We need a dancing warrior robot for next season's battery toys: an armoured figure with a big two-handed cannon, swaying and twisting on a bump-and-go base. It's for children from three up, on indoor floors and tables. One switch should start travel, dance, music and coloured lights. When it hits a wall it has to find its own way off. The child should also be able to raise the arms and cannon and turn the head and chest by hand. It's a cheap toy, so every gram and every minute on the line counts. Plan on 200,000 a year.

Keep it under 210 mm tall with the cannon level, the base within 170 x 135 mm, and the whole thing under 500 g with cells. It runs on two AA cells (IEC LR6, up to 14.5 x 50.5 mm), so 3 V, with 1.5 W for all the movement. On fresh cells I want at least 0.2 m/s, 30 to 50 sways a minute, hips going at least 8 mm to each side and the chest twisting at least 15 degrees each way. It mustn't tip on a 10 degree slope in any pose. Children will grab it while it dances: 50 N sideways on the hips, at any moment, must not break it. It has to pass EN 71 and EN IEC 62115.

We're a toy maker with our own toolroom, plastics and rubber moulding, decorating, welding and hand assembly lines. Around us are the usual suppliers for pressings, castings, turned parts, wire and springs, sheet work, textiles, electronics, motors and packaging. Use whatever suits.

---

**1. What the brief asks of the mechanism**

Three motions (rolling, sway and twist) share 1.5 W. A 130-size motor of that rating turns at 8,000 rpm. At about 56% efficiency it gives 1.5 x 0.56 / 838 rad/s = 1 mN m. The hard load is a hand: 50 N on the hips, possibly when the mechanism is at dead centre and cannot give way.

**2. One motor, standing in a column**

Two motors would make the dance independent of the travel, but they cost a second motor and driver and split the same 1.5 W. One motor drives everything.

It stands shaft down, so plain spur gears reach both the steering shaft and the dance crank. Lying down, it would need a right-angle stage. Can and shaft are 25.1 + 11.8 = 36.9 mm tall, too much for the room under the deck, so the can rises into a column between the legs. Near the can's top the column leaves about 2 mm round it, enough for 0.9 mm wires.

The cells lie across the base behind the gearbox, where their 46 g balances the cannon. No wire enters the figure or the turret.

**3. Getting off the wall without a sensor**

A bumper switch with reversing electronics would add parts and wiring. Instead, the drive wheels sit in a turret that turns endlessly.

- Ratio: 10:40, 10:40, then a 10-tooth pinion on a 20-tooth crown, 32:1 in all. 8,000 / 32 = 250 rpm on 20 mm tyres is 0.26 m/s.
- Rolling at the 500 g limit takes about 4.9 N x 0.05 = 0.25 N. On the turret this makes 0.25 x 10 / 2 = 1.2 mN m through the shaft and 0.25 x 11.4 = 2.8 mN m from the one driven wheel, which stands off centre. At worst they add to 4.0.
- A dry thrust ring of 6.2 mm mean radius resists. With 60% of the weight on it and a friction of 0.3, it gives 2.9 x 0.3 x 6.2 = 5.4 mN m, so the turret stays straight as long as the friction is above about 0.22. That is to be measured; if it is lower, the ring must be wider.
- With the wheels blocked, the shaft offers about 1 x 16 x 0.8 = 13 mN m and swings the turret to a new heading.

The second wheel runs loose on the axle, so the tyres do not scrub in the swing.

**4. Legs as a parallelogram**

A shaft up through the body could twist the chest, but it would need joints that follow the swaying hips. Here both legs rock on fore-and-aft pins in the deck and carry a level pelvis, and the left leg is the only drive link.

- Speed: 10:40, 10:40, 10:44 and 16:44 make 194:1, so 41 sways a minute.
- Sway: a crank of 4.5 mm radius moves a slider, which moves a tail 21.5 mm below the leg's pivot. That is 12 degrees each way. The hips, 50 mm above the pivot, move 50 x 4.5 / 21.5 = 10.5 mm, or about 9 mm with all play taken out.
- Twist: a pin 9 mm below the left hip pushes a bar in the pelvis, which turns the waist post by a 5 mm crank. That gives 22 degrees each way, or about 15 if all the play in the chain adds up.

**5. Surviving a child's hand**

A ramp clutch slips at 10 mN m, about 25 mN m at the crank. At mid stroke that is 0.025 / 0.0045 = 5.6 N on the tail, or 2.4 N at the hips, so a held figure just stops dancing.

At dead centre the clutch guards nothing. The 50 N becomes 50 x 50 / 21.5 = 116 N on tail, slider and crank, and 166 N on the left leg's pivot.

- Crank pin, 4 mm: 116 x 1.4 / 6.3 mm³ = 26 MPa.
- Deck post: a hollow box that stands up to 13.7 mm clear: 166 x 13.7 / 197 mm³ = 12 MPa in bending. The tail pulls behind the post, which also twists it and bends the pin; that is to be tested.
- Slider: an estimated 58 MPa at the end of its slot, where acetal bears about 65. This is the smallest margin of the three.

Waist, neck and shoulders share one peg design with a 9 x 1.5 rubber ring. The ring holds a pose and slips under a hand, at about 0.1 N m in the waist.

**6. Light, sound and cells**

- The slide switch is rated 0.5 A and the motor stalls at 1.5 A. The switch therefore carries only the gate of a power transistor.
- A step-up converter feeds the chip and LEDs 3.3 V, so they do not dim when the motor starts.
- The dome is a honeycomb of small lenses that throws three LEDs as spots. A colour-cycling LED sits behind each side lens.
- Each circuit has its own plug series or pole count; only the two lamp leads can change places, harmlessly.
- Ribs stand 0.4 mm ahead of the plus contacts, so a reversed cell does not connect.
- The battery door's screw is necked and stays in the door.

**7. Materials and processes at 200,000 a year**

Moulds pay for themselves at this volume, so nearly everything is injection moulded.

- Figure and base shells: ABS, 1.4 mm walls, 1.5 degrees of draft, split so that each half draws straight, apart from the deck's pin holes. Colour comes from separate mouldings, not paint.
- Lenses and dome: smoked polycarbonate.
- Gears, gearbox, slider, twist bar, waist post: acetal, which runs on steel pins without bearings.
- Turret: nylon, running in the acetal case. Wheels: PP, with the loose one in acetal. Tyres: TPE.
- Turret pinion: turned and hobbed brass, since it is the most loaded 10-tooth gear.
- Axles and turret shaft: steel wire, to be knurled under the pressed-on parts; the knurls are not in the model yet. Leg pins: extruded with a step, which stops them on the deck post.
- Battery contacts: blanked brass. Springs: coiled wire.
- Bought: motor, switch, speaker, LEDs, plugs, dowel pins, rubber rings, screws. The tapping screws have one diameter and two lengths.

**8. Order on the line**

1. Fit contacts, switch, speaker, lenses, side LEDs and trailing axle to the chassis.
2. Build the gearbox with turret, clutch, crank and slider. Close it with the lid that carries the motor, then add the drive axle and turret cover.
3. Screw gearbox and board into the chassis, plug in and test.
4. Screw the dome into the deck and close the base with six screws from below.
5. Close arms, cannon, head and legs. Lay the legs, twist bar and waist post in the rear pelvis half and screw on the front.
6. Lay arms, head and hips in the face-down chest, whose seats hold each by its ring. Add back and backpack.
7. Lower the figure until saddles in the legs rest on the deck posts, then press in both leg pins.
8. Insert the cells and fit the door.

For service, the user opens only the battery door. The six base screws are reachable, but the leg pins are pressed in and the armour is glued.

**9. Check against the brief**

| Target | Verdict |
|---|---|
| Height under 210 mm | Met: 190 |
| Base within 170 x 135 mm | Met: about 153 x 119 |
| Under 500 g | Met on estimate: 366 g; to be weighed |
| Two AA cells, 3 V | Met: 30 mm of width for two of 14.5, and 54.2 between contacts for 50.5 |
| 1.5 W for movement | Met by motor rating; running current to be tested |
| At least 0.2 m/s | Met at rated speed: 0.26 |
| 30 to 50 sways a minute | Not shown: 41 at rated speed, but over 50 if a light load lets the motor pass 9,680 rpm; its speed in the toy is still to be worked out |
| Hips 8 mm each side | Met: about 9 with play |
| Chest 15 degrees each way | To be tested: 22 by geometry, but only about 15 if all play adds up; if it falls short, the waist post's 5 mm crank must be shortened |
| Turns off a wall | To be tested; it rests on dry friction |
| Indoor floors and tables | Floors to be tested, with 2 mm clear under the turret. Tables open: nothing stops it at an edge, so it needs an edge stop unless the buyer limits it to floors |
| Stable at 10 degrees | Estimated to tip at 15; to be tested |
| 50 N on the hips | To be tested; the estimate leaves about 12% in hand at the slider |
| One switch; arms, head and chest movable by hand | Met |
| EN 71, EN IEC 62115 | Missed: cannon pegs, fists and arm shells break too easily; all else is to be tested |
| Cheap, quick to assemble | Not costed or timed; both must be worked out before release |

Weak spots I still have to prove or must mend:

- The cannon's 4 mm pegs suit the fists but bear only 6.3 mm³ x 42 MPa = 0.26 N m. Forced against a shoulder stop with the base held, they yield from roughly 7 N at the muzzle, and the arm shells at the shoulder are little stronger. A child pulls harder than that and could be cut by the broken plastic, so pegs, fists and these shells must be made stronger before release. For 50 N at the muzzle, as on the hips, the pegs alone would need 4 x (50 / 7)^(1/3) = 7.7 mm, and the fists' finger band is only 9 mm high. Still to be worked out are the pull to allow for, and either fists, shells and shoulder stops that carry it or a joint that lets go before they break. The model still has the weak versions of all three.
- With the arms on their lower stop, play in the waist lets the cannon brush a knee. That stop must act a little earlier.
- The deck and several other mouldings keep sharp inside corners, which raise stress. Some shut-offs in the moulds of deck, chassis and outer legs are steep and will wear. Before the moulds are cut, the corners need radii and the shut-offs more slope or hardened inserts.

design.py (build123d, millimetres) builds the pieces and their assembly, and ends with product, the parts list, where each made piece names the folder of its shop programs. Part 1 of 4:

FILE: design.py
"""Dancing warrior toy robot: a swaying, twisting figure on a bump-and-go base. It faces -x; its left side is -y."""

from functools import cache
from math import acos, asin, atan2, copysign, cos, degrees, dist, hypot, radians, sin, sqrt, tan

from build123d import *


# ---- Mouldings and screws
WALL, RIB = 1.4, 1.2
DRAFT, RIB_DRAFT = 1.5, 0.75
PLAY, SLIDE = 0.2, 0.3  # running fits between mouldings: in a bore, in a guide
TIGHT, SNUG, PIN_FIT = 0.08, 0.04, 0.02  # press fits: firm; light, on a knurl; of what is also held otherwise
CEMENT = 0.05  # play of a glued peg
LEAD_IN, SOFT = 0.3, 1.4  # chamfer at a fit; radius of an outer edge
FAR = 400  # beyond any piece
RIGHT, LEFT = SIDES = 1, -1
STANDING = (Align.CENTER, Align.CENTER, Align.MIN)
SCREW_D, SCREW_PILOT, SCREW_CLEAR, SCREW_WELL = 2.3, 1.84, 2.5, 4.8
PILOT_DRAFT, PILOT_DEPTH = 0.6, 15
SHORT, LONG = 6, 8  # screw lengths
BOSS_D, TUBE_D = 5, 7.2
SPIGOT, HEAD_SEAT = 1, 2.4  # a boss enters the other half; the screw's head bears so far from the seam
PEG_D, PEG_LENGTH = 3, 3  # armour plates

# ---- Axes
LEG_Y, SWAY_Z, HIP_Z = 33, 53, 103
SPINE_X = -10  # waist, neck and shoulder axes lie in one plane
SHOULDER_Z = 145
TURRET_AT, DRIVE_WHEEL_R = (-22, 0), 10
TRAIL_X, TRAIL_Y, TRAIL_WHEEL_R = 67.5, 28.5, 7.5
ARM_RANGE = (-3, 103)
NECK_RANGE = 70.3  # the mask meets a shoulder

# ---- Pose
SWAY = 8.5
HEAD_TURN = 8
ARM_DROOP = 30  # the arms' seam below the horizontal
CANNON_SKEW = 24  # the cannon, turned in that seam
CANNON_PITCH = 1

# ---- Base: corners are (x, y, z) of the right side, outlines (x, y)
FLOOR_Z, RIM_Z = 12, 13.5  # the chassis plate
RIM = Plane.XY.offset(RIM_Z)
SIDE = [(-49, 47.5), (-27, 49.5), (11, 49.5), (44, 41.5)]
HULL = [(*SIDE[0], 33), (-49, 15, 35), (*SIDE[1], 38.5), (-27, 15, 38.5), (*SIDE[2], 38.5), (11, 15, 38.5), (*SIDE[3], 31), (44, 15, 31)]
NOSE = [(-55.5, 3, 31.5), (-54.3, 9, 32), (-49.5, 20, 32), (-53, 3, 34), (-48.5, 17, 35.4), (-43, 17, 35.4), (-43, 20, 32), (-43, 3, 35.4)]
NOSE_STRIP = [(-55.9, 1.5, 31.7), (-53.2, 1.5, 34.5), (-51.5, 1.5, 34.5)]
NOSE_BROW = [(-54.2, 3.2, 33.6), (-51, 3.2, 35.6), (-47.4, 14.4, 36.4), (-50.8, 14.4, 34), (-55, 2.6, 31.4), (-49.4, 2.6, 33.4), (-45.6, 15, 34.4), (-51.4, 15, 31.4)]
TOE = [(-64.5, 20.5, 20), (-62.5, 17.5, 20), (-59.5, 42, 20), (-57, 45.5, 21), (-50, 47.8, 23), (-62.8, 21, 22.3), (-58, 41.5, 22.3),
       (-48.5, 15.5, 36), (-44, 47, 36), (-41, 15, 36), (-33, 47.8, 36.4)]
CLAWS, CLAW_W, CLAW_SKEW = [(-63.1, 26.5), (-61, 35.5)], 3.6, 13  # grooves in the toes' fronts
CLAW = [(-2, 10), (1, 10), (1.4, 20.6), (6.6, 24), (6.8, 30), (-2, 30)]  # (depth, z)
POCKET = [(-45.5, 26, 30), (-43.5, 42.5, 30), (-47, 24.5, 32.5), (-44, 44, 32.5), (-48, 20.5, 41), (-44.3, 45.3, 41), (-34, 26, 30), (-34, 42.5, 30), (-17.5, 20.5, 41), (-17.5, 45.3, 41)]
TOE_NOTCH = [(x, y, z) for x in (-56, -42) for y, z in ((25, 32.5), (43.5, 32.5), (21, 39), (45, 39))]
DISH_X, DISH_W, DISH_STEPS = -5, 19.5, [(38, 35, 36.3, 37.6), (30, 37, 27.5, 39.6), (21, 39, 18.5, 41.2)]  # radius and height at the foot and at the top
BADGE = [(-51, 0, 34.5), (-45, 8.5, 34.5), (-38, 0, 34.5), (-47, 0, 37.2), (-44, 4.5, 37.4), (-41, 0, 38)]
HUMP, HUMP_Z = [(-21, 23), (9, 23), (9, 47.5), (-21, 47.5)], 43.3  # under each shin
COLUMN_AT, COLUMN = (2, 0), [(20, 0), (20, 15), (75.2, 13.4), (75.2, 0)]  # (z, radius)
COLUMN_RIM = [(75.2, 13.4), (76, 12.8), (76, 11.8), (75.2, 11.4)]
GATE_PAD_D = 4  # in the column's top, level with its rim
PLINTH, PLINTH_Z, PLINTH_BLEND = [(-14, 8), (-7.3, 15.7), (11, 15.7), (17, 8)], 58, 1.8  # the column's faceted lower part
DOME_AT, DOME_Z, DOME_R, DOME_FOOT = (56, 0), 47, 27.1, 42
DOME_RINGS = (1, 6, 12, 18, 22, 26, 28)  # cells, from the crown down; the lowest ring is flat
LENSLET_R, LENSLET_TOP, LENSLET_SPAN = 10.4, 27.4, 30  # focal length 30: each cell images the LEDs
DOME_PIP = [(25.5, 0), (25.5, 4.4), (27.6, 3.8), (27.6, 2.8), (27, 2.2), (27, 0)]  # the dimple at its crown: (height, radius)
DOME_EARS = (29.5, 20)
COLLAR_R, COLLAR_Z = 31, 49.5
HOUSING = [(9, 11), (17, 27), (39, 33), (55, 31)]
STERN, STERN_Z = [(70, 21), (85.5, 18.5)], 36
FENDER = [(39, 39.5, 27.5), (39, 14, 29), (66, 42.5, 19), (69, 42.5, 18.5), (85, 37, 18.5), (85.3, 14, 19), (73, 30, 26), (73, 14, 26), (52, 36, 28)]
FENDER_RIBS = [[(58.5, 29, 28.2), (60.3, 34.5, 27.3), (63, 39.2, 23.4)], [(65.5, 28, 27.5), (67, 32, 26.8), (70, 37.2, 23.1)]]  # points along each crest
LENS_AT, LENS_R, LENS_Y, LENS_BULGE, LENS_T = (-6.5, 28), 17, 55, 4.5, 1.3
ARCH_R, ARCH_Y = 20.5, (43, 54.3)
RAIL_Z, WINDOW_Z, WINDOW_X, WINDOW_SLANT = 16.5, 28, (-44.5, 32), 0.2
SILL, SILL_RUNS = [(-1, 12.3), (0.9, 12.3), (1, 15.7), (0.3, 16.5), (-1, 16.5)], [((-46.4, 47.7), (-21, 49.9)), ((8, 50), (32.8, 44.2))]  # (how far proud, z); each run's ends
LENS_SUNK = 0.8  # the strips, behind the wall's face
LENS_FLANGE, FENCES = 2, (-36, 26)  # behind the wall
TAIL_LIGHT_W, TAIL_LIGHT_Z, TAIL_LIGHT_X = 15, 34, (82, 89)
SKID_AT, SKID_D, SKID_Z, SKID_TAPER = (-51, 36), 4.4, 2.2, 6
WHEEL_BOX, WHEEL_BOX_Z = [(48, 29.3), (48, 37), (67, 38.5), (81, 35.5), (81, 29.3)], 5.3
TRAIL_WHEEL_W, TRAIL_AXLE_LENGTH, KEEPER = 4, 69, (31.7, 33.7)  # keeper: from y to y
BASE_SEAM, BASE_SCREWS, STERN_SCREW = Plane.XY.offset(16.6), [(-38, 33), (35.5, 35)], (78.5, 23.8)
BASE_PILOTS = (12.5, 15.5, 5.3)  # how deep the bosses of these screws are cored
BUTTRESS_X, BUTTRESS_Y, BUTTRESS_W = (75.6, 79.4), 15, 7  # two T posts carry the dome's rim and back the tail lens

# ---- Battery bay and electrics
CELL_D, CELL_LENGTH, CELL_PIP = 14.3, 50.3, (5.1, 1.2)  # AA cell, IEC LR6
BAY_X, CELL_PITCH, CELL_Z, BAY_Y, BAY_ROOF = 43, 15, 19.6, 27.5, 27.1
CONTACT_T, CONTACT_W, CONTACT_FOOT, CONTACT_TAB, CONTACT_TOP = 0.4, 9, 16, 3.4, 32.3
CONTACT_EYE, CONTACT_R, CONTACT_BEND = (CONTACT_TOP - 2, 1.2), 0.3, 45  # the tabs are bent over once they are through the roof
POLARITY_RIB = (5, 8, 0.8)
CELL_SPRING_D, CELL_SPRING_WIRE, CELL_SPRING_FREE = 4.8, 0.45, 7.5
CRADLES, DOOR_T, DOOR_SCREW, DOOR_HOOK = (-16, 16), 1.8, (43, -33), (3.4, 3)
DOOR_HOLE, DOOR_NECK = 2, (1.7, 3)  # the screw cuts through this hole once, and its neck stays captive in it (EN IEC 62115)
BOARD_AT, BOARD_Z, BOARD, BOARD_SCREWS = (56, 0), 34, (38, 36, 1.2), [(-1.5, 14), (-1.5, -14)]
BOARD_LEDS = [(-2, 0), (6, 5), (6, -5)]
SOCKETS = {"supply": (5.5, -14), "switch": (-15, -9), "motor": (-15, 0), "speaker": (-15, 8), "left lamp": (-8.5, -12), "right lamp": (-8.5, 12)}
# Apart from the two lamps, each circuit has its own JST series or number of poles, so that leads can't be swapped; a third pole stays empty
HOUSINGS = {"supply": ("PH", 2), "switch": ("PH", 3), "motor": ("XH", 2), "speaker": ("ZH", 3), "left lamp": ("ZH", 2), "right lamp": ("ZH", 2)}
PLUG_PITCH, WIRE_D = {"ZH": 1.5, "PH": 2, "XH": 2.5}, 0.9
SOCKET = {"ZH": (3.5, 4.5, 4.5), "PH": (4.5, 5.9, 6), "XH": (5.75, 7.4, 7)}  # with two poles; a third adds a pitch
PLUG = {"ZH": (2.5, 3.5, 5.6), "PH": (3.3, 4.7, 7.8), "XH": (4.1, 5.7, 9.8)}  # its height is over the board
SWITCH_AT, SWITCH_Z, SWITCH_BODY, SWITCH_HOLES, SWITCH_PLATE_T = (18, -36), 19.8, (10.4, 6, 5.5), 15, 0.4  # SS-12F15 slide switch
SWITCH_KNOB, SWITCH_TRAVEL = 3, 3
SPEAKER_AT, SPEAKER_D, SPEAKER_Z, SPEAKER_SLOTS = (6, 30), 27, 14.3, [(-7, 12), (-3.5, 18), (0, 20), (3.5, 18), (7, 12)]
LED_D, LED_FLANGE, LAMP_Y, LAMP_Z = 5, 1, 42, 27
WIRE_CLIP, CLIP_GAP, CLIP_Z = (5, -29.5), 2.2, 19  # keeps the left lamp's wires from the slider

# ---- Drive
MODULE, PRESSURE_ANGLE, BACKLASH, MESH_PLAY = 0.5, 20, 0.06, 0.1
PINION, WHEEL, BIG_WHEEL, CLUTCH_PINION, CROWN = 10, 40, 44, 16, 20  # teeth
SHAFT_D, PINION_W = 2, 3
MOTOR_CAN, MOTOR_BOSS, MOTOR_SHAFT, MOTOR_HOLES, MOTOR_END = (20.4, 15.4, 25.1), (6.15, 1.6), 11.8, 12.4, 2.1  # 130-size motor
MOTOR_Z, MOTOR_TURN, MOTOR_SCREW, MOTOR_TERMINALS = 42, 55, 4, [(7.6, 1.7), (-7.6, -1.7)]


def centres(a, b):
    return MODULE * (a + b) / 2 + MESH_PLAY


def polar(at, radius, angle):
    return at[0] + radius * cos(radians(angle)), at[1] + radius * sin(radians(angle))


FIRST_AT = polar(TURRET_AT, centres(PINION, WHEEL), degrees(acos(dist(TURRET_AT, COLUMN_AT) / 2 / centres(PINION, WHEEL))))
BRANCH_AT = polar(FIRST_AT, centres(PINION, WHEEL), 30)
CLUTCH_AT = polar(BRANCH_AT, centres(PINION, BIG_WHEEL), -39)
CRANK_AT = polar(CLUTCH_AT, centres(CLUTCH_PINION, BIG_WHEEL), -107)
CLUTCH_LEVEL, LOW_LEVEL, MID_LEVEL, TOP_LEVEL = (21, 23), (25.4, 27.4), (27.8, 29.8), (30.4, 32.4)  # the gears' faces
CASE = [(-35, -5), (-35, 5), (-28, 13), (-4, 23), (18, 23), (25.8, 9), (25.8, -6), (18, -26), (-4, -26), (-28, -13)]
CASE_Z, LID_Z, CASE_WALL, SUMP_Z, SUMP_R = 23, 33, 1.3, 15.3, 4.9
CASE_EARS, EAR_D, LID_SCREWS = [(-13, -25), (-14, 23), (24.7, -20.5)], 6.6, [(-14, -16.5), (11.5, 19.8)]
LID_TOP = LID_Z + CASE_WALL
LID_TONGUES, LID_TONGUE = [(2, 0.5), (4, 0.5), (6, 0.5), (8, 0.8)], (4, 1.6, 4)  # wall of the case, and place along it; width, thickness, length
FIRST_PIN, BRANCH_PIN, CLUTCH_PIN, CRANK_PIN = (24, 12), (16, 20), (16, 20), (16.7, 12)  # foot and length
SHAFT_TOP, FUNNEL = sum(FIRST_PIN), 0.6  # where pins and turret shaft end in the lid; its holes' lead-in
PIN_FLOOR, PIN_GRIP, RUNNING = 1, 0.02, 0.12  # under a pin; its blind seat is so much tight, as a share of its diameter; play of a gear or bearing on 2 mm steel
HUB_D, SLEEVE_D, SPRING_COLLAR = 3.9, 6, (8.6, 1.3)
RAMPS, RAMP_R, RAMP_RISE, RAMP_ANGLE = 8, (3.4, 5), 0.6, 35
CLUTCH_SPRING_D, CLUTCH_SPRING_WIRE, CLUTCH_SPRING_FREE = 7.4, 0.45, 10.7  # 2.3 N: the clutch slips at 10 mN m
# At dead centre the clutch guards nothing: 50 N on the hips is 116 N on tail, slider and crank, and they are sized for that.
CRANK_R, CRANK_PIN_D, CRANK_PIN_ROOT, CRANK_BOSS_D = 4.5, 4, 0.4, 14
CRANK_SHAFT_D, CRANK_HUB_D, CRANK_FOOT = 4, 6.8, 24.5
SLIDER_W, SLIDER_Z, SLIDER_EDGE, SLIDER_JAW, SLIDER_CORNER = 18, (30, 32.8), 4.5, 4.5, (7.8, 4.2)
SLIDER_RELIEF = 0.8  # from the slider's nose to the motor pinion's tips at the end of the stroke
TURRET_D, THRUST_R = 38, (5.6, 6.8)  # the thrust ring runs dry: its drag keeps the turret straight while the toy rolls
TURRET_NECK_D, TURRET_NECK_Z, NECK_DRAFT = 6, (19, MID_LEVEL[0] - PLAY), 0.5  # a greased nylon neck in the acetal case
TURRET_Z = (2, 22.5)
TURRET_PINION_Z, TURRET_SCREW_X = (13.9, 17.2), 11
PINION_BORE, PINION_LEAD = 1.95, 0.15
CROWN_ROOT = MODULE * (PINION / 2 + 1.25) + PLAY  # from the pinion's axis, like the tips
CROWN_TOOTH = [(4.8, 2.1, 0.42, 1.05), (5.3, 2.1, 0.32, 1.42), (6, 2.3, 0.35, 1.65)]  # radius, tip, and width at tip and root
CROWN_HUB, CROWN_FLOAT = (4.6, 6.8), 0.1  # diameter and half length: it runs between two forks, which hold the mesh's depth
DRIVE_WHEEL_Y, DRIVE_AXLE_LENGTH, FORK_W, WHEEL_SLOT = (8.5, 13.5), 32, 6, 16.6
TYRE_T, TYRE_STRETCH = 1.6, 0.4  # its bore is so much under the rim

# ---- Legs: outlines are (x, z), widths count from the leg's middle
LEG_SEAM = Plane.XZ  # its normal points out of the left leg
KNEE_PLATE, KNEE_PLATE_W = [(-46, 78), (-41, 90), (-17, 94), (-17, 59), (-34, 60)], 5.6
KNEE_RING, KNEE_PIP = (7.4, 1.3), ((-43.8, 80.3), 1.5)  # round the knee's screw: diameter and height; place and diameter
SHIN_STRUT = [(-34, 4.6, 64), (-29, 5.5, 49), (-26, 11, 66), (-22.5, 11, 49), (-20, 11, 66), (-20, 11, 49)]  # (x, y, z)
THIGH, THIGH_W = [(-26, 84), (-15, 94), (5, 96), (5, 78), (1, 63), (-22, 63)], 8.3
HIP_BLOCK = [(-12.8, 109.3), (8.8, 109.3), (8.8, 99), (4.5, 90), (-11, 90), (-12.8, 96)]
HIP_BLOCK_W, HIP_SLANT = 8.7, 7  # the outer face leans in toward the top
KNEE_CASE = [(-33, 4, 71), (-33, 4, 84), (-31, 4, 86), (-28, 10.5, 72), (-28, 10.5, 83), (-28, 8, 86), (-28, 8, 68.5), (-17, 12.3, 72), (-17, 12.3, 83), (-17, 9.5, 86), (-17, 9.5, 68.5)]
KNEE_AT = (-16, 77)
KNEE_DRUM = [(-19, 0), (-18.8, 6.3), (-17.2, 8), (-13, 8.3), (-12.6, 9.4), (0, 9.8), (12.6, 9.4), (13, 8.3), (17.2, 8), (18.8, 6.3), (19, 0)]
SHIN, SHIN_W, SHIN_BEVEL, SHIN_R = [(-29, 66), (-27, 69.5), (3, 69.5), (9, 64), (11.5, 47), (-25.5, 47)], 14, (3.5, 3), 3
HOOD_AT, HOOD_R, HOOD_W, HOOD_FLARE, HOOD_BACK = (-6, 37), 18.5, 20, 42, 8.5
HOOD_END, HOOD_FADE = 15, 28  # it sinks into the shin toward its ends, at this angle
ANKLE_AT, ANKLE_SLOPE = (-45, 38.5), 25
ANKLE = [(-0.3, 0), (0, 7.2), (0.8, 8), (5, 8), (6.5, 9.4), (20, 9.4), (23, 6), (23.3, 0)]
ANKLE_PAD, ANKLE_PAD_W = [(5.2, 3), (5.2, 8.4), (7, 10.2), (20, 10.2), (20, 3)], 6
FIN, FIN_W, FIN_SLOPE = [(5, 64), (42, 75), (49, 71), (24, 54), (7, 52)], 12.4, 11  # its back slopes away from the seam
FIN_ROOT, FIN_STEP = [(5, 64.4), (17, 68), (22.5, 53.4), (7, 51.6)], 0.8
LEG_SCREWS = [(-39, 79), (-38, 41.8), (-2.5, 84)]
TAIL_SCREW = (0.5, 62)  # ties the left leg's halves over the tail
POST_X, POST_W, POST_END, POST_RIB_Z = (-20, -4), 9, 3.2, 35.5  # the deck's leg posts, their end walls and the ribs under these
PIVOT_D, PIVOT_HEAD_D, PIVOT_X = 3, 4.5, (-23, 6)  # the pin's step stops on the post
PIVOT_RIB, PIVOT_RIB_Z, POST_PLAY = 2.4, (46, 61), 0.4
HIP_STUB_D, HIP_STUB_LENGTH, HIP_STUB_CORE = 4.4, 3, 2
TAIL_X, TAIL_ROOT, TAIL_WALL = (0.4, 6), (-3, 16), 1.8  # a hollow beam: x at its knob; its front and its thickness at the root
TAIL_LENGTH, TAIL_KNOB, TAIL_NECK, TAIL_SLOT = 21.5, 4.4, 3.2, 17.6
TWIST_PIN_D, TWIST_PIN_X, TWIST_PIN_DROP = 2, (-11, -1), 9
HIP_PLATE, PLATE_T = [(-13, 109.3), (8.5, 109.3), (8.5, 106), (4.5, 90), (-10, 90), (-13, 106)], 2
HIP_CROSS, CROSS_W = [((-9, 106), (-4, 100.3)), ((4.5, 106), (-0.5, 100.3)), ((-7, 93), (-4.4, 96.3)), ((2, 93), (-0.6, 96.3))], 1.3
HIP_PEGS = [(-8.3, 99), (3.8, 99)]

# ---- Pelvis and torso: corners are (x, y, z) of the right side
SPINE = Plane.YZ.offset(SPINE_X)
WAIST_Z, PELVIS_W = 111.2, 21.5
PELVIS = [(x, y, z) for x, y in ((-21.5, 9), (-18.5, PELVIS_W), (14, PELVIS_W), (15.5, 9)) for z in (95.2, WAIST_Z)]
CROTCH = [(-20, 16, 101), (10, 16, 101), (-20, 16, 97), (10, 16, 97), (-20, 4.5, 84), (4, 4.5, 84)]
APRON_X = -31
APRON = [(APRON_X, 8.7, 108.5), (APRON_X, 7.7, 98), (APRON_X, 4.8, 84.2), (-10, 10, 109), (-10, 9, 98), (-10, 5.4, 83.6)]
BELT_Z, BELT_END = (96.3, 109), 41.5
BELT_FRONT, BELT_REAR = (-13.2, -18, -23.5), (9.2, 14.5, 17)  # x of a bar's inner face, and of its outer face at the end and at the middle
BELT_STUDS, STUD_W, BELT_RIM, BELT_RECESS = [(13, 20.5), (23.5, 34.5)], 4.2, (11, 1.7), 0.5  # the rim: from y, width
PELVIS_SCREWS = [(12.5, 106.6), (-12.5, 106.6)]
FRONT_PLATE, FRONT_PEGS = [(-9, 108), (9, 108), (8, 98), (5.3, 86), (-5.3, 86), (-8, 98)], [(0, 104.5)]
FRONT_CROSS = [((-5.7, 105), (-2, 98)), ((5.7, 105), (2, 98)), ((-3.6, 89.5), (-1.6, 93.8)), ((3.6, 89.5), (1.6, 93.8))]
BAR_X, BAR_Z, BAR_END, BAR_LUG = (-9.8, -2.6), (99, 101.4), 16.5, 1.6  # twist bar
TWIST_R, WAIST_PIN_D, POST_FOOT = 5, 3, (105, 107.4)  # the waist post's crank, its pin and the lower flange
JOURNAL_D, PEG_CORE, FLANGE_D, SLEEVE_OUT, RING = 11.2, 5.6, 14, 15, (9, 1.5)  # waist, neck and shoulders: one size of peg and friction ring
WAIST_PEG, NECK_PEG, SHOULDER_PEG = (118.4, 116.6, 114.4), (141.8, 143.6, 145.4), (21, 23.6, 25.4)  # a peg's end, flange and ring
SEAT_HORN = (1.8, 3)  # thickness and length: the chest's seats reach past the seam, and hold each peg by its ring until the back is on
LUG_W, LUG_R = 7.4, 11.6  # two lugs on each shoulder's flange
STOP_X, STOP_Z = 7.6, [(5.1, 7.2), (0.6, 2.6)]  # the shelves that they meet at either end of the range, from the shoulder axis
TORSO_Z, NECK_FLOOR_Z, TORSO_W, TRUNK_W = 112.4, 147, 27, 20.5
BACK_X = 8.8
TRUNK = [(-10, TRUNK_W, NECK_FLOOR_Z), (-27, TRUNK_W, NECK_FLOOR_Z), (-30, 8, NECK_FLOOR_Z), (-40.5, 8, 136), (-33.5, TRUNK_W, 138), (-37.5, 7, 129), (-29, 19, 129),
         (-10, TRUNK_W, 124), (-26, 6.5, 115), (-24, 6, TORSO_Z), (-20, 15, TORSO_Z), (-10, 19, TORSO_Z),
         (BACK_X, 20, NECK_FLOOR_Z - 0.5), (BACK_X, 20, 124), (BACK_X, 17, TORSO_Z + 0.6)]
BREAST = [(-30.5, 8, 146.5), (-27, 20.3, 146.5), (-42.7, 8, 135.5), (-35, 20.3, 138), (-42.7, 8, 133.6), (-35, 20.3, 134.2), (-30, 20.3, 133.2)]
BREAST_LIP = [(-38.5, 8, 138), (-32, 19.8, 138), (-41.5, 8, 135), (-34.3, 19.8, 135), (-41.5, 8, 131), (-34.3, 19.8, 131), (-38, 7, 128.8), (-31, 19, 128.8)]
BREAST_PANEL, RELIEF = [(12, 144.4), (18.4, 144.4), (18.4, 139), (8.8, 137.2)], 0.5  # (y, z); the height or depth of such panels
YOKE, YOKE_Y = [(-10, 160.5), (-20, 158), (-29.5, 149), (-34.5, 139), (-32.5, 134), (-24, 126.5), (-10, 125.5), (2, 126.5), (8, 135), (8, 148), (4.5, 154.5), (-2, 159)], 19  # (x, z)
CHEST_PANEL = [(-31, 7.8, 145), (-32.7, 7, 145.7), (-38.2, 5.5, 140.8), (-38, 6.5, 138.8)]
CHEST_WINDOW = [(5.4, 144.8), (4.4, 141.7)]  # (y, z)
TORSO_SCREWS, MOUNT_SCREWS = [(11.5, 119.2), (-11.5, 119.2)], [(7, 130), (-7, 130)]
BREAST_SCREWS, BREAST_SEAM, BREAST_PILOT = [(13, 139), (-13, 139)], SPINE.offset(-10), 14.5  # the back's tubes reach into the chest
PACK_X = 21
PACK_SEAM = Plane.YZ.offset(PACK_X)
PACK_SLOPE = ((32, 157), (41, 135))  # (x, z) at the top and the foot of the backpack's rear face
PACK = [(14.5, 26, 113.5), (21, 30, 111.6), (21, 33, 127), (12.5, 28, 127), (10.5, 30, 155), (12, 27, 159), (21, 33, 159), (21, 31, 161), (26, 30, 160.5), (29, 32, 136),
        *[(x, 24, z) for x, z in PACK_SLOPE], (33, 25, 113.5), (31, 22, 112)]
PACK_TOP = [(9.4, 18, 150), (9.4, 18, 164.5), (11.5, 17, 168), (21, 21, 169.5), (25, 19, 169), (30, 18, 157), (21, 24, 155), (10, 22, 150)]
PACK_CAP = [(10, 9, 165), (12, 8, 170.5), (21, 8.5, 171.5), (24, 8, 170.8), (26, 9, 166)]
PACK_MOUNT = [(BACK_X, 16, 152), (BACK_X, 16, 122), (PACK_X, 17, 153), (PACK_X, 17, 121)]
PACK_BAND = [(15, 31.6, 157), (21, 33.7, 158), (26.5, 32.9, 156), (29, 32.7, 137), (21, 33.7, 133), (16, 31.9, 135.5)]
PACK_NICHE = (13.5, 154, 163, 10.5)  # in the top block's front: half width, from z to z, x of its floor
PACK_VENTS, PACK_VENT = (137.5, 142.5, 147.5, 152.5), (3.4, 5, 1.6)  # z; height, length and how far proud
PACK_SCREWS = [(10, 162), (-10, 162), (0, 128)]
BACK_PLATE, BACK_PLATE_T, BACK_PEGS = [(18, 156.5), (23, 152), (23, 138), (20, 135.3)], 2.6, [(17.5, 149), (-17.5, 149)]  # (y, z)
NOZZLE_AT, NOZZLE_D, NOZZLE_LENGTH, NOZZLE_TILT, NOZZLE_STEM = (12, 141), (10.5, 13), 10.5, 12, 4
NOZZLE_POCKET = [(1.6, 0.6), (8.6, 0.6), (8, 4.3), (1.6, 3.6)]  # (x, z)

# ---- Head
BROW_Z, SKULL_W, SKULL = 164, 14, [(18.6, 12.5, 182.5), (14.8, 9.3, 179)]  # reach to the front and rear, and top: at the middle and at the side
HELMET_BANDS = [(12.2, 0, 168, 166.6), (9, 0.6, 170.3, 167.1), (6, 1.2, 171.3, 167.7)]  # half width, how far proud, lower edge at the side and at the middle
FACE = [(-10, 11.9, 171), (-20, 11, 171), (-26.8, 2.5, 171), (-10, 11.9, 152.8), (-20, 11, 153), (-26.8, 2.5, 153.2)]
MASK = [(-29, 2.8, 163.3), (-25, 7.2, 163.1), (-28.8, 2, 149.7), (-25.8, 4.6, 149.7), (-18, 7.2, 163.1), (-18, 5.8, 150)]
MOUTH = [(-29.9, 1.9, 161.2), (-29.6, 1.1, 150.8), (-27.5, 2.4, 161.6), (-27.5, 1.6, 150.4)]
CHEEK = [(-26.4, 6, 161.9), (-21.5, 12.3, 161.9), (-26, 5.5, 152.4), (-21, 12, 152.4), (-15, 12.7, 161.9), (-15, 12.5, 152.3)]
CHEEK_SLOTS, CHEEK_SLOT = (154.8, 157.2, 159.6), (7.7, 11.2, 1.3, 0.8)  # z; from y to y, height, depth
MASK_SLOTS, MASK_SLOT = (157.6, 159.6, 161.6), (3.3, 5.5, 1, 0.5)
MOUTH_SLOT, CREST_SLOT = ([(0.9, 160), (0.55, 152.2)], -29.2), ([(1, 180.4), (1, 178)], -27.2)  # (y, z), and x of the floor
JAW_RIBS, JAW_RIB = (156, 158.4), (-16.5, 13.6, 1.2)  # z; x of the front end, y, height
TEMPLE = [(-17.6, 10, 180.5), (-17.4, 13, 180), (-21, 10, 163), (-20.6, 13.2, 163), (-19, 10, 153.2), (-18.6, 13.1, 153.2), (-10, 10, 181)]
NAPE = [(-10, 13.9, 172), (-2, 13, 172), (4.2, 7, 171.6), (-10, 13.7, 153.6), (-3, 12.5, 154), (3.5, 6.5, 155)]
CREST = [(2, [(-28, 177.2), (-29.2, 180.8), (-26.8, 184), (-22, 184.2), (-22, 177)]), (2.7, [(-25.5, 179), (-26.4, 184.4), (-23.5, 187.6), (-18, 187.8), (-18, 179)]),
         (3.4, [(-22, 176), (-22.6, 187.2), (-19, 189.3), (-10, 190), (-4.5, 186.5), (-0.5, 176), (-10, 175)])]  # half width, and (x, z) of each step
HORN = [(-16.6, 11, 169), (-16.6, 13.7, 169), (-14.7, 11.4, 188.6), (-14.7, 12.9, 188.6), (-8.9, 11.3, 188.6), (-8.9, 13, 188.6), (-10, 10.7, 168), (-10, 14.1, 168), (-5, 11, 179), (-5, 13.2, 179), (-5, 11, 169), (-5, 13.7, 169)]
HORN_STEP = [(x, y, z) for x, out, z in ((-14.6, 14.5, 169), (-12.9, 13.7, 186), (-8.6, 13.7, 186), (-6.4, 14, 179), (-6.4, 14.5, 169)) for y in (12, out)]
EAR_Z, EAR = 166.5, [(12, 0), (12, 6.2), (15.3, 5.8), (15.7, 4), (16.8, 3.6), (17.3, 0)]  # (y, radius)
VISOR = [(0, 163.6), (8.3, 164), (9.8, 167.5), (0, 166.4)]  # (y, z)
NECK_D, HEAD_SCREW = 13.6, (0, 173)

# ---- Arms, drawn in their seam plane about the shoulder axis: x runs up the arm, z across the seam
SHOULDER, SHOULDER_Y = [(-9, -8.5), (10, -8.5), (10, 7.5), (-9, 7.5)], (28, 58.5)  # (x, z)
SHOULDER_BOSS = [(57.5, 0), (57.5, 6.3), (60.5, 6), (61.3, 5.4), (61.5, 3.8), (62.4, 2.6), (62.8, 0)]  # (y, radius)
PAULDRON = [(27.8, 11.4, -11.5, -10), (38, 12, -13, -10.7), (50, 11.3, -11.3, -10.5), (56.3, 9.6, -9.8, -10.2)]  # y, top, front edge and underside
PAULDRON_CORE, PAULDRON_RIBS = [(27, 10), (49.5, 9.6), (54.8, 8.2)], (-3.2, 3.2)  # its top is cored from the inner end: (y, roof); x of two ribs
UPPER_ARM_Z, UPPER_ARM_W, ARM_PANEL = (-8.2, 7.2), 13.5, ((0.4, 0.8), 7.5)  # the panel: from and to along the arm, width
LEFT_ARM = dict(side=-1, root=(-2, -45), elbow=(-30, -37), wrist=(-57, -9))
RIGHT_ARM = dict(side=1, root=(-2, 44), elbow=(-27, 62), wrist=(-58, 46.8))
FOREARM = [(0.25, 8.6, 9, 9), (0.7, 8.2, 10.3, 7.2), (0.72, 9, 11.1, 7.8), (0.88, 8.6, 11.1, 7.2), (0.98, 6.4, 9.3, 5.6), (1.22, 6, 8.6, 5.2)]  # place, half width, above, below
CUFF = [(-0.16, 4.5, -6.5), (-0.16, 4.5, 3), (0.04, 9.8, -6), (0.04, 9.8, 2.5), (0.04, 5, 8.8), (0.04, 5, -12), (0.43, 10.3, -5), (0.43, 10.3, 4), (0.43, 5.3, 11), (0.43, 5.3, -10.5)]  # place, half width, height
SHIELD = [(0.06, 11, -1), (0.46, 11.4, -1), (0.08, 11.3, 3), (0.46, 11.6, 4.5), (0.15, 5.8, 12), (0.38, 6, 13.2), (0.13, 3, 11.5), (0.4, 3, 12.6), (0.08, 3, 0), (0.45, 3, 0)]  # place, outward, height
FIST = [(-10.5, 4), (-10.5, -4), (-8.8, -7.3), (-5.5, -9), (4, -9), (9, -5), (9, 5), (4, 9), (-5.5, 9), (-8.8, 7.3)]
FINGERS, FIST_R = [(-4.4, 4.6, 1), (-8.6, 9, 0.9)], 2.4  # below, above, size
HAND_BACK = [(-3, 10, -8.5), (-3, 10, 8), (7, 9.5, -4), (7, 9.5, 8), (-2, 2, -9.5), (-4, 2, 12.5), (8.5, 2, 11.7), (9.5, 2, -6)]  # (x, outward, z)
THUMB, THUMB_Z, KNUCKLE = [(-9.5, -7), (6, -7), (6, 2), (-3, 2), (-9.5, -2.5)], 12, ((-2, -2.7), 4, 13.2)
ARM_SCREWS = ((3, 48), 0.15, 12.5)  # place in the shoulder; along the forearm; depth in the fist
GRIP_AT, GRIP_Y, GRIP_STAGGER, GRIP_D, GRIP_DEPTH = (-74.5, 16), 13.2, 17, 4, 7  # the cannon's middle between the fists, and its pegs

# ---- Cannon: outlines are (x, z), widths count from its middle
LEFT_PEG = (3, -3)
BARREL_Z, BARREL = 9.2, [(-47, 0), (-46, 7), (-44.8, 10.7), (-39, 10.8), (-38, 10), (2, 10), (6, 6), (6.3, 0)]
LAUNCHER_Z, LAUNCHER = -7.8, [(-34, 0), (-33.8, 4.5), (-33.2, 5), (-33, 7.4), (-26, 7.4), (-25.5, 7), (4, 6), (6, 4.5), (6.3, 0)]
WEB, WEB_W = [(-32.6, -8), (-32.6, 6), (2, 6), (2, -8)], 4.6
BREECH, BREECH_W = [(-4, -10), (-4, 14), (4, 22), (32, 20), (33, 8), (24, -8)], 8
SIGHT, SIGHT_W, SIGHT_BEVEL = [(3, 14), (3, 23), (12, 27), (27, 28.5), (37, 22), (37, 14)], 7, (3, 4)
MAGAZINE, MAGAZINE_W = [(2, -12), (11, -19), (24, -17), (28, -4), (2, -4)], 5.5
MAGAZINE_RIB, SIGHT_BAND, SIGHT_BAND_W = ((8, -10), (13.5, -14.5), 1.6), [(28, 26), (28.6, 28.2), (32.4, 25.7), (31, 23.5)], 3.6
STOCK, STOCK_W, STOCK_RIBS = [(26, 4), (26, 19), (45, 17), (46, 5), (42, 1)], 5.2, (5, 9, 13)
COWL = [(-29, 3, 25.5), (-15, 3.5, 29.5), (6, 4, 31), (32, 4, 30.5), (-29, 9.5, 20), (-29, 12.3, 11), (-29, 12.3, -6), (5, 10.5, 24.5), (32, 9.8, 24), (32, 10.3, -6), (-6, 12.8, 14), (-6, 12.8, -6)]  # (x, y, z)
TOP_PRONG = [(-64.5, 6.5, 20), (-64, 7.5, 17), (-52, 4.5, 26.8), (-33, 4.5, 29.2), (-18, 4, 24.5), (-50, 9.3, 22), (-50, 9.3, 10), (-22, 9.3, 21), (-22, 9.3, 10), (-62.5, 7.5, 10)]
PRONG_RIDGE, RIDGE_W = [(-65.8, 17.3), (-66, 21), (-52.5, 27.8), (-33, 30.2), (-20, 26.3), (-20, 17.3)], 2  # (x, z)
COWL_CUTS = [[(-70, 0), (-70, 15), (-54, 15.6), (-46, 19.2), (-30, 19.2), (-26.9, 16.5), (-26.9, 0)], [(-40, -10), (-40, 1), (-2, 1.5), (6, -10)],
             [(-6, -10), (-1, 11), (26, 18), (40, 18), (40, -10)], [(25, 16), (25, 21), (11, 34), (40, 34), (40, 16)]]
SIDE_PRONG = [(-50, 11.3, 0), (-49, 11.3, 7), (-45, 11.3, 9), (-25, 11.3, 10), (-12, 11.3, 10), (-12, 11.3, 1.8), (-25, 11.3, 0), (-49.5, 14.2, 1), (-48.5, 14.4, 6.5), (-44, 15.4, 7), (-26, 15.7, 7.5), (-26, 15.6, 1), (-14, 14, 3)]
PRONG_ROOT = [(-27, 11.3, -0.5), (-27, 11.3, 11), (-17, 10.5, 17), (-9, 11.3, 14), (-9, 11.3, 1.8), (-14, 11.3, -0.5), (-24, 16, 0.8), (-24, 16, 9), (-17, 15.8, 13), (-13, 15.6, 12), (-13, 15.6, 1.5)]
PRONG_WALL = 1.8  # the side prongs are cored from within
COWL_VENTS, VENT_W = [((-24, 22), (-21.5, 16.3)), ((-17, 23), (-15.6, 19)), ((-17.5, 8), (-18, 4))], 1.8
COWL_SCREWS, CORE_SCREWS = [(-43.5, 23.8), (11, 20.5)], [(-29.8, LAUNCHER_Z), (37, 10)]


# ================================================================ Shapes that many pieces use
def convex(planes):
    """The solid behind all these planes, each an outward normal and its distance from the origin."""
    planes = list({tuple(round(v, 6) for v in (*n, d)): (tuple(n), d) for n, d in planes}.values())
    faces = []
    for normal, reach in planes:
        sheet = Plane(Vector(normal) * reach, z_dir=normal)
        ring = [tuple(sheet.origin + sheet.x_dir * u + sheet.y_dir * v) for u, v in ((FAR, FAR), (-FAR, FAR), (-FAR, -FAR), (FAR, -FAR))]
        for (a, b, c), limit in planes:
            over = [a * x + b * y + c * z - limit for x, y, z in ring]
            if ring and max(over) > 1e-7:
                steps, ring = zip(ring, ring[1:] + ring[:1], over, over[1:] + over[:1]), []
                for p, q, s, t in steps:
                    ring += [p] * (s <= 0)
                    if s * t < 0:
                        ring.append(tuple(i + (j - i) * s / (s - t) for i, j in zip(p, q)))
        ring = [p for p, q in zip(ring, ring[1:] + ring[:1]) if dist(p, q) > 1e-6]
        if len(ring) > 2:
            faces.append(Face(Wire.make_polygon(ring)))
    solid = Solid(Shell(faces))
    return solid if solid.volume > 0 else -solid


def moulded(seam, planes, inset, soft):
    """The convex body behind these planes of the seam's frame, less a wall of inset, its edges rounded to the radius soft."""
    body = convex([(n, d - (soft if soft > max(inset, 0) else inset)) for n, d in planes])
    if soft > max(inset, 0):
        with BuildPart() as rounded:
            add(body)
            offset(amount=soft - inset, kind=Kind.ARC)
        body = rounded.part.solid()
    return seam.location * body


def edge_normals(points):
    """The outward normal and distance of each side of the convex outline round these points."""
    points, ring = sorted({(round(u, 6), round(v, 6)) for u, v in points}), []
    for run in (points, points[::-1]):
        side = []
        for u, v in run:
            while len(side) > 1 and (side[-1][0] - side[-2][0]) * (v - side[-2][1]) - (side[-1][1] - side[-2][1]) * (u - side[-2][0]) < 1e-5:
                side.pop()
            side.append((u, v))
        ring += side[:-1]
    normals = [Vector(q[1] - p[1], p[0] - q[0]).normalized() for p, q in zip(ring, ring[1:] + ring[:1])]
    return [(n, n.dot(Vector(p))) for n, p in zip(normals, ring)]


def leaning(normal, reach, level, lean):
    """The plane through a side of an outline at that level, leaning in upward by lean degrees."""
    return normal * cos(radians(lean)) + Vector(0, 0, sin(radians(lean))), reach * cos(radians(lean)) + level * sin(radians(lean))


def pad(seam, outline, low, high, bevel=0, inset=0, draft=DRAFT, widest=0, soft=0):
    """A convex outline on the seam plane, raised from low to high, drafted away from its widest level, its far edges bevelled."""
    widest = min(max(widest, low), high)
    run, rise = bevel if isinstance(bevel, tuple) else (bevel, bevel)
    planes = []
    for way, end in ((1, high), (-1, low)):
        planes.append((Vector(0, 0, way), way * end + (2 * inset if end == widest and inset > 0 else 0)))
        for normal, reach in edge_normals(outline) if end != widest else ():
            planes.append(leaning(normal, reach, widest, way * draft))
            if run:
                planes.append(leaning(normal, reach - run, end, way * degrees(atan2(run, rise))))
    return moulded(seam, planes, inset, soft)


def facets(seam, corners, inset=0, drafted=True, soft=0):
    """The faceted body over these corners. Drafted: what would hook in the mould runs on to the seam instead."""
    local = [seam.to_local_coords(Vector(c)) for c in corners]
    hull = ConvexPolyhedron(local, mode=Mode.PRIVATE)
    planes = [(f.normal_at(), f.normal_at().dot(f.center())) for f in hull.faces()]
    if drafted:
        ways = [way for way in (1, -1) if max(way * p.Z for p in local) > 1e-6]
        sides = edge_normals([(p.X, p.Y) for p in local])
        clear = lambda n, d: all(n.X * p.X + n.Y * p.Y <= d + 1e-6 for p in local)
        planes = [(n, d) for n, d in planes if any(way * n.Z > sin(radians(DRAFT)) for way in ways) and clear(n, d)]
        planes += [leaning(n, d, 0, way * DRAFT) for n, d in sides for way in ways]
        if len(ways) == 1:
            planes.append((Vector(0, 0, -ways[0]), max(inset, 0) + soft))
            if soft:
                return moulded(seam, planes, inset, soft).split(seam, Keep.TOP if ways[0] > 0 else Keep.BOTTOM)
        elif inset:  # the room, too, is widest at the seam
            planes += [(m, e + inset) for n, d in planes if 0.05 < abs(n.Z) < 0.99
                       for m, e in [leaning(Vector(n.X, n.Y).normalized(), (d - inset) / hypot(n.X, n.Y), 0, -copysign(DRAFT, n.Z))]]
    return moulded(seam, planes, inset, soft)


def cone(seam, at, d, start, end, draft=RIB_DRAFT):
    """A round post or hole square to the seam: d across at start, widening by the draft toward end."""
    base = Plane(seam.from_local_coords((*at, start)), x_dir=seam.x_dir, z_dir=seam.z_dir * (1 if end > start else -1))
    height = abs(end - start)
    return Solid.make_cone(d / 2, d / 2 + height * tan(radians(draft)), height, base) if draft else Solid.make_cylinder(d / 2, height, base)


def turned(axis, rows, inset=0):
    """A body of revolution about the x axis of that plane, through rows of (x, radius)."""
    with BuildPart() as body:
        with BuildSketch(axis):
            Polygon(*[(x, r) for x, r in rows], *[(x, -r) for x, r in rows[::-1] if r], align=None)
            if inset:
                offset(amount=-inset, kind=Kind.INTERSECTION)
            split(bisect_by=Plane.XZ, keep=Keep.BOTTOM)
        revolve(axis=Axis(axis.origin, axis.x_dir))
    return body.part


def funnelled(seam, at, d, mouth, floor, lead=LEAD_IN):
    """A plain hole square to the seam, with a lead-in at its mouth."""
    axis = Plane(seam.from_local_coords((*at, mouth)), x_dir=seam.z_dir * copysign(1, floor - mouth), z_dir=seam.x_dir)
    return turned(axis, [(-0.1, 0), (-0.1, d / 2 + lead + 0.1), (lead, d / 2), (abs(floor - mouth), d / 2), (abs(floor - mouth), 0)])


def both(points, k=1):
    """These points and their mirror images across coordinate k."""
    return [*points, *[(*p[:k], -p[k], *p[k + 1:]) for p in points if p[k]]]


def sided(points, side):
    return [(p[0], side * p[1], *p[2:]) for p in points]


def oblong(u0, u1, v0, v1):
    return [(u0, v0), (u1, v0), (u1, v1), (u0, v1)]


def between(a, b, place):
    return tuple(p + (q - p) * place for p, q in zip(a, b))


def stroke(a, b, width):
    """The outline of a bar from a to b."""
    way = degrees(atan2(b[1] - a[1], b[0] - a[0]))
    return [polar(p, width / 2, way + turn) for p, turn in ((a, 90), (a, -90), (b, -90), (b, 90))]


def rib(seam, outline, start, end):
    """A rib whose free edge has this outline at start; it thickens toward end."""
    return pad(seam, outline, min(start, end), max(start, end), draft=-RIB_DRAFT, widest=start)


def upright(at):
    """A plane whose x axis stands up through this point of the floor."""
    return Plane((*at, 0), x_dir=(0, 0, 1), z_dir=(0, 1, 0))


def across(x, z, side=1):
    """A plane whose x axis runs sideways through this point."""
    return Plane((x, 0, z), x_dir=(0, side, 0), z_dir=(1, 0, 0))


def along(z, y=0):
    """A plane whose normal runs fore and aft through this point."""
    return Plane((0, y, z), x_dir=(0, 1, 0), z_dir=(1, 0, 0))


def bore_line(z):
    """A plane whose x axis runs fore and aft at this height."""
    return Plane((0, 0, z), x_dir=(1, 0, 0), z_dir=(0, -1, 0))


def drum(start, end, r):
    """Rows of a round that lies in a parting: its ends are coned, for draft."""
    rise = r * tan(radians(DRAFT))
    return [(start, 0), (start + rise, r), (end - rise, r), (end, 0)]


def pilot(seam, at, mouth, floor):
    """The cored hole for a tapping screw."""
    return cone(seam, at, SCREW_PILOT, mouth, floor, -PILOT_DRAFT)


def well(seam, at, side, depth):
    """What a screw's tube loses: the socket for the boss, the clearance hole and the room for the head."""
    return [cone(seam, at, BOSS_D + PLAY, 0, side * SPIGOT, 0), cone(seam, at, SCREW_CLEAR, 0, side * (HEAD_SEAT + 1), 0), cone(seam, at, SCREW_WELL, side * HEAD_SEAT, side * depth)]

def half_shell(skin, seam, side, inside=(), bosses=(), wells=(), screw=LONG, depth=40):
    """The half of a skin on that side of its seam, hollowed round what stands inside it, with the bosses or the wells of its screws."""
    def headroom(at):
        rays = [Axis(seam.from_local_coords((*polar(at, SCREW_PILOT / 2, turn), 0)), seam.z_dir * side) for turn in (10, 100, 190, 280)]
        return min(max((seam.to_local_coords(hit).Z * side for hit, _ in skin(WALL).find_intersection_points(ray)), default=0) for ray in rays)

    posts = [cone(seam, at, d, -side * 3, side * depth) for d, spots in ((BOSS_D, bosses), (TUBE_D, wells)) for at in spots]
    with BuildPart() as room:
        add(skin(WALL))
        if posts or inside:
            add([*posts, *inside], mode=Mode.SUBTRACT)
    with BuildPart() as half:
        add(skin(0))
        add(room.part, mode=Mode.SUBTRACT)
        split(bisect_by=seam, keep=Keep.TOP if side > 0 else Keep.BOTTOM)
        if bosses:
            add([cone(seam, at, BOSS_D, 0, -side * SPIGOT, 0) for at in bosses])
            add([pilot(seam, at, -side * SPIGOT, side * max(screw - HEAD_SEAT + 0.6, min(headroom(at), PILOT_DEPTH))) for at in bosses], mode=Mode.SUBTRACT)
        if wells:
            add([hole for at in wells for hole in well(seam, at, side, depth)], mode=Mode.SUBTRACT)
    return half.part


def mirrored(part):
    with BuildPart() as other:
        add(part)
        mirror(about=Plane.XZ, mode=Mode.REPLACE)
    return other.part


# ================================================================ Base
def footed(corners):
    """These corners, and the points of the rim below them."""
    return [*corners, *[(x, y, RIM_Z) for x, y, _ in corners]]


def lens_round(side, radius, start, end, draft=0):
    """A round about a side lens's axis."""
    return cone(Plane.XZ, LENS_AT, 2 * radius, -side * start, -side * end, draft)


def flank(side, outer, inner, low, high):
    """A strip along the base's side, from outer to inner behind its face."""
    with BuildPart() as strip:
        with BuildSketch(Plane.XY.offset(low)):
            Polygon(*[(x, side * (y - outer)) for x, y in SIDE], *[(x, side * (y - inner)) for x, y in SIDE[::-1]], align=None)
        extrude(amount=high - low, dir=(0, 0, 1))
    return strip.part


def window(side, low, grow=0):
    """The opening for a side lens's strips, down to low."""
    flare = (WINDOW_Z - low) * WINDOW_SLANT
    corners = [(WINDOW_X[0] - grow - flare, low), (WINDOW_X[1] + grow + flare / 2, low), (WINDOW_X[1] + grow, WINDOW_Z + grow), (WINDOW_X[0] - grow, WINDOW_Z + grow)]
    return pad(Plane.XZ, corners, *sorted((-side * 39.5, -side * 60)), draft=0)


def leg_post(side, inset):
    """Its top is round about the leg's pin, which bears in its thick end walls."""
    r, end, height = POST_W / 2 - inset, POST_END * bool(inset), SWAY_Z - RIM_Z
    lean = height * tan(radians(DRAFT))
    with BuildPart() as post:
        with BuildSketch(along(SWAY_Z, side * LEG_Y)):
            with BuildLine():
                Polyline((r, 0), (r + lean, -height), (-r - lean, -height), (-r, 0))
                ThreePointArc((r, 0), (0, r), (-r, 0))
            make_face()
        extrude(amount=2 * POST_X[0])
        add(pad(RIM, oblong(POST_X[0] - lean + end, POST_X[1] + lean - end, -60, 60), 0, height + POST_W), mode=Mode.INTERSECT)
    return post.part


@cache
def deck_skin(inset):
    with BuildPart() as dish:  # the rings round the column
        add([turned(upright((DISH_X, 0)), [(25, 0), (25, foot_r), (foot_z, foot_r - 0.3), (top_z, top_r), (top_z, 0)], inset) for foot_r, foot_z, top_r, top_z in DISH_STEPS])
        add(pad(RIM, oblong(-60, 20, -DISH_W, DISH_W), 0, 40, inset=inset), mode=Mode.INTERSECT)
    with BuildPart() as deck:
        add([*(facets(RIM, footed(both(corners)), inset) for corners in (HULL, NOSE)), *(facets(RIM, footed(sided(corners, side)), inset, soft=SOFT) for corners in (TOE, FENDER) for side in SIDES)])
        add([*(facets(RIM, sided(corners, side), -inset, drafted=False) for corners in (POCKET, TOE_NOTCH) for side in SIDES),
             *(run for at in CLAWS for side in SIDES for run in claw(at, side, inset))], mode=Mode.SUBTRACT)
        add([dish.part, turned(upright(COLUMN_AT), COLUMN, inset), pad(RIM, both(PLINTH), 0, PLINTH_Z - RIM_Z, 0.6, inset), cone(RIM, DOME_AT, 2 * (COLLAR_R - inset), -inset, COLLAR_Z - RIM_Z - inset, -DRAFT),
             pad(RIM, both(HOUSING), 0, COLLAR_Z - RIM_Z, 1, inset), pad(RIM, both(STERN), 0, STERN_Z - RIM_Z, 1, inset),
             *(pad(RIM, sided(HUMP, side), 0, HUMP_Z - RIM_Z, (5, 5), inset) for side in SIDES),
             *(leg_post(side, inset) for side in SIDES)])
        for side in SIDES:  # wheel arches, and their openings for the lenses
            span = lambda end: pad(RIM, oblong(-40, 30, *sorted((side * (ARCH_Y[0] - 0.4 + inset), side * end))), 0, 40)
            add(lens_round(side, ARCH_R - inset, 30, 60) & span(ARCH_Y[1] + 0.4 - inset))
            if inset:
                add(lens_round(side, LENS_R + PLAY, 30, 60) & span(ARCH_Y[1] + 2 * inset))
    return deck.part


@cache
def make_deck():
    ceiling = COLLAR_Z - RIM_Z
    keeper = oblong(TRAIL_X - BOSS_D / 2, TRAIL_X + BOSS_D / 2, *KEEPER[:2])
    keeper_z = TRAIL_WHEEL_R + SHAFT_D / 2 + PLAY
    boss_z, dish_z = BASE_SEAM.origin.Z - SPIGOT, DISH_STEPS[-1][-1]
    bosses = [(at, depth) for place, depth in zip([*BASE_SCREWS, STERN_SCREW], BASE_PILOTS) for at in both([place])]
    with BuildPart() as room:
        add(deck_skin(WALL))
        add([*(cone(Plane.XY, at, BOSS_D, boss_z, COLLAR_Z) for at, _ in bosses), *(rib(Plane.XY, sided(keeper, side), keeper_z, STERN_Z) for side in SIDES),
             *(cone(Plane.XY, at, BOSS_D, DOME_FOOT + LENS_T, COLLAR_Z) for at in both([DOME_EARS])),
             *(rib(Plane.XY, sided(oblong(x, x + way * 2, HUMP[0][1] - 3, ARCH_Y[0] + 2), side), POST_RIB_Z, LENS_AT[1] + ARCH_R) for side in SIDES for x, way in zip(POST_X, SIDES))], mode=Mode.SUBTRACT)
    with BuildPart() as deck:
        add(deck_skin(0))
        with BuildSketch(upright(COLUMN_AT)):
            Polygon(*COLUMN_RIM, align=None)
        revolve(axis=Axis((*COLUMN_AT, 0), (0, 0, 1)))
        add([cone(Plane.XY, COLUMN_AT, GATE_PAD_D, COLUMN_RIM[1][0], COLUMN_RIM[0][0] - 0.1, 45), facets(RIM, both(BADGE), drafted=False), facets(RIM, footed(both(NOSE_STRIP))), *(facets(RIM, sided(NOSE_BROW, side), drafted=False) for side in SIDES),
             pad(Plane.XY.offset(dish_z - 0.5), both(PLINTH), -WALL, PLINTH_BLEND, (PLINTH_BLEND, PLINTH_BLEND), -0.7, widest=-WALL),
             *(facets(RIM, [(x + way * half, side * (y + half - 0.8), z - drop) for x, y, z in crest for half, drop in ((0.8, 0), (1.5, 3)) for way in SIDES], drafted=False)
               for crest in FENDER_RIBS for side in SIDES)])
        add(room.part, mode=Mode.SUBTRACT)
        add([rib(Plane.XY, sided(keeper, side), keeper_z, RAIL_Z) for side in SIDES])  # hold the trailing axle down
        add([*(window(side, RIM_Z - 1) for side in SIDES),
             cone(RIM, DOME_AT, 2 * (DOME_R + 2 * PLAY), ceiling - WALL - 1, ceiling + 1, 0),
             pad(RIM, oblong(TAIL_LIGHT_X[0], 95, -TAIL_LIGHT_W - 0.6, TAIL_LIGHT_W + 0.6), -1, TAIL_LIGHT_Z - RIM_Z, widest=-1, draft=RIB_DRAFT),
             pad(Plane.XY, oblong(TAIL_ROOT[0] + 0.3, TAIL_X[1] + 2 * SLIDE, -LEG_Y - TAIL_SLOT / 2, -LEG_Y + TAIL_SLOT / 2), 36, 45, draft=-RIB_DRAFT),
             *(pilot(Plane.XY, at, boss_z, boss_z + depth) for at, depth in bosses),
             *(pilot(Plane.XY, at, DOME_FOOT + LENS_T, COLLAR_Z - 0.95) for at in both([DOME_EARS])),
             *(pivot_hole(side) for side in SIDES)], mode=Mode.SUBTRACT)
    return deck.part


def claw(at, side, grow):
    """A groove down a toe's front, in two runs."""
    front = Plane((at[0], side * at[1], 0), x_dir=(*polar((0, 0), 1, -side * CLAW_SKEW), 0))
    width = lambda z: CLAW_W / 2 + (z - RIM_Z) * tan(radians(DRAFT))
    runs = ([*CLAW[:3], (CLAW[2][0], CLAW[-1][1]), CLAW[-1]], [(CLAW[0][0], CLAW[2][1] - 0.5), *CLAW[2:]])
    return [facets(front, [front.from_local_coords((x, way * (width(z) - 0.1 * k), z)) for x, z in run for way in SIDES], -grow, drafted=False) for k, run in enumerate(runs)]


def pivot_hole(side):
    return funnelled(along(SWAY_Z, side * LEG_Y), (0, 0), PIVOT_D - SNUG, POST_X[1], POST_X[0] - 0.5)


def bay(grow):
    """The battery bay's room, open to the floor."""
    return pad(Plane.XY, oblong(BAY_X - CELL_PITCH - grow, BAY_X + CELL_PITCH + grow, -BAY_Y - grow, BAY_Y + grow), FLOOR_Z - 1 + 2 * bool(grow), BAY_ROOF + grow, draft=-RIB_DRAFT, widest=BAY_ROOF + grow)


CELLS = [(BAY_X - CELL_PITCH / 2, 1), (BAY_X + CELL_PITCH / 2, -1)]  # x, and the side of the plus pole
BOARD_POSTS = [(BOARD_AT[0] + x, BOARD_AT[1] + y) for x, y in BOARD_SCREWS]
SWITCH_POSTS = [(SWITCH_AT[0] + way * SWITCH_HOLES / 2, SWITCH_AT[1]) for way in SIDES]
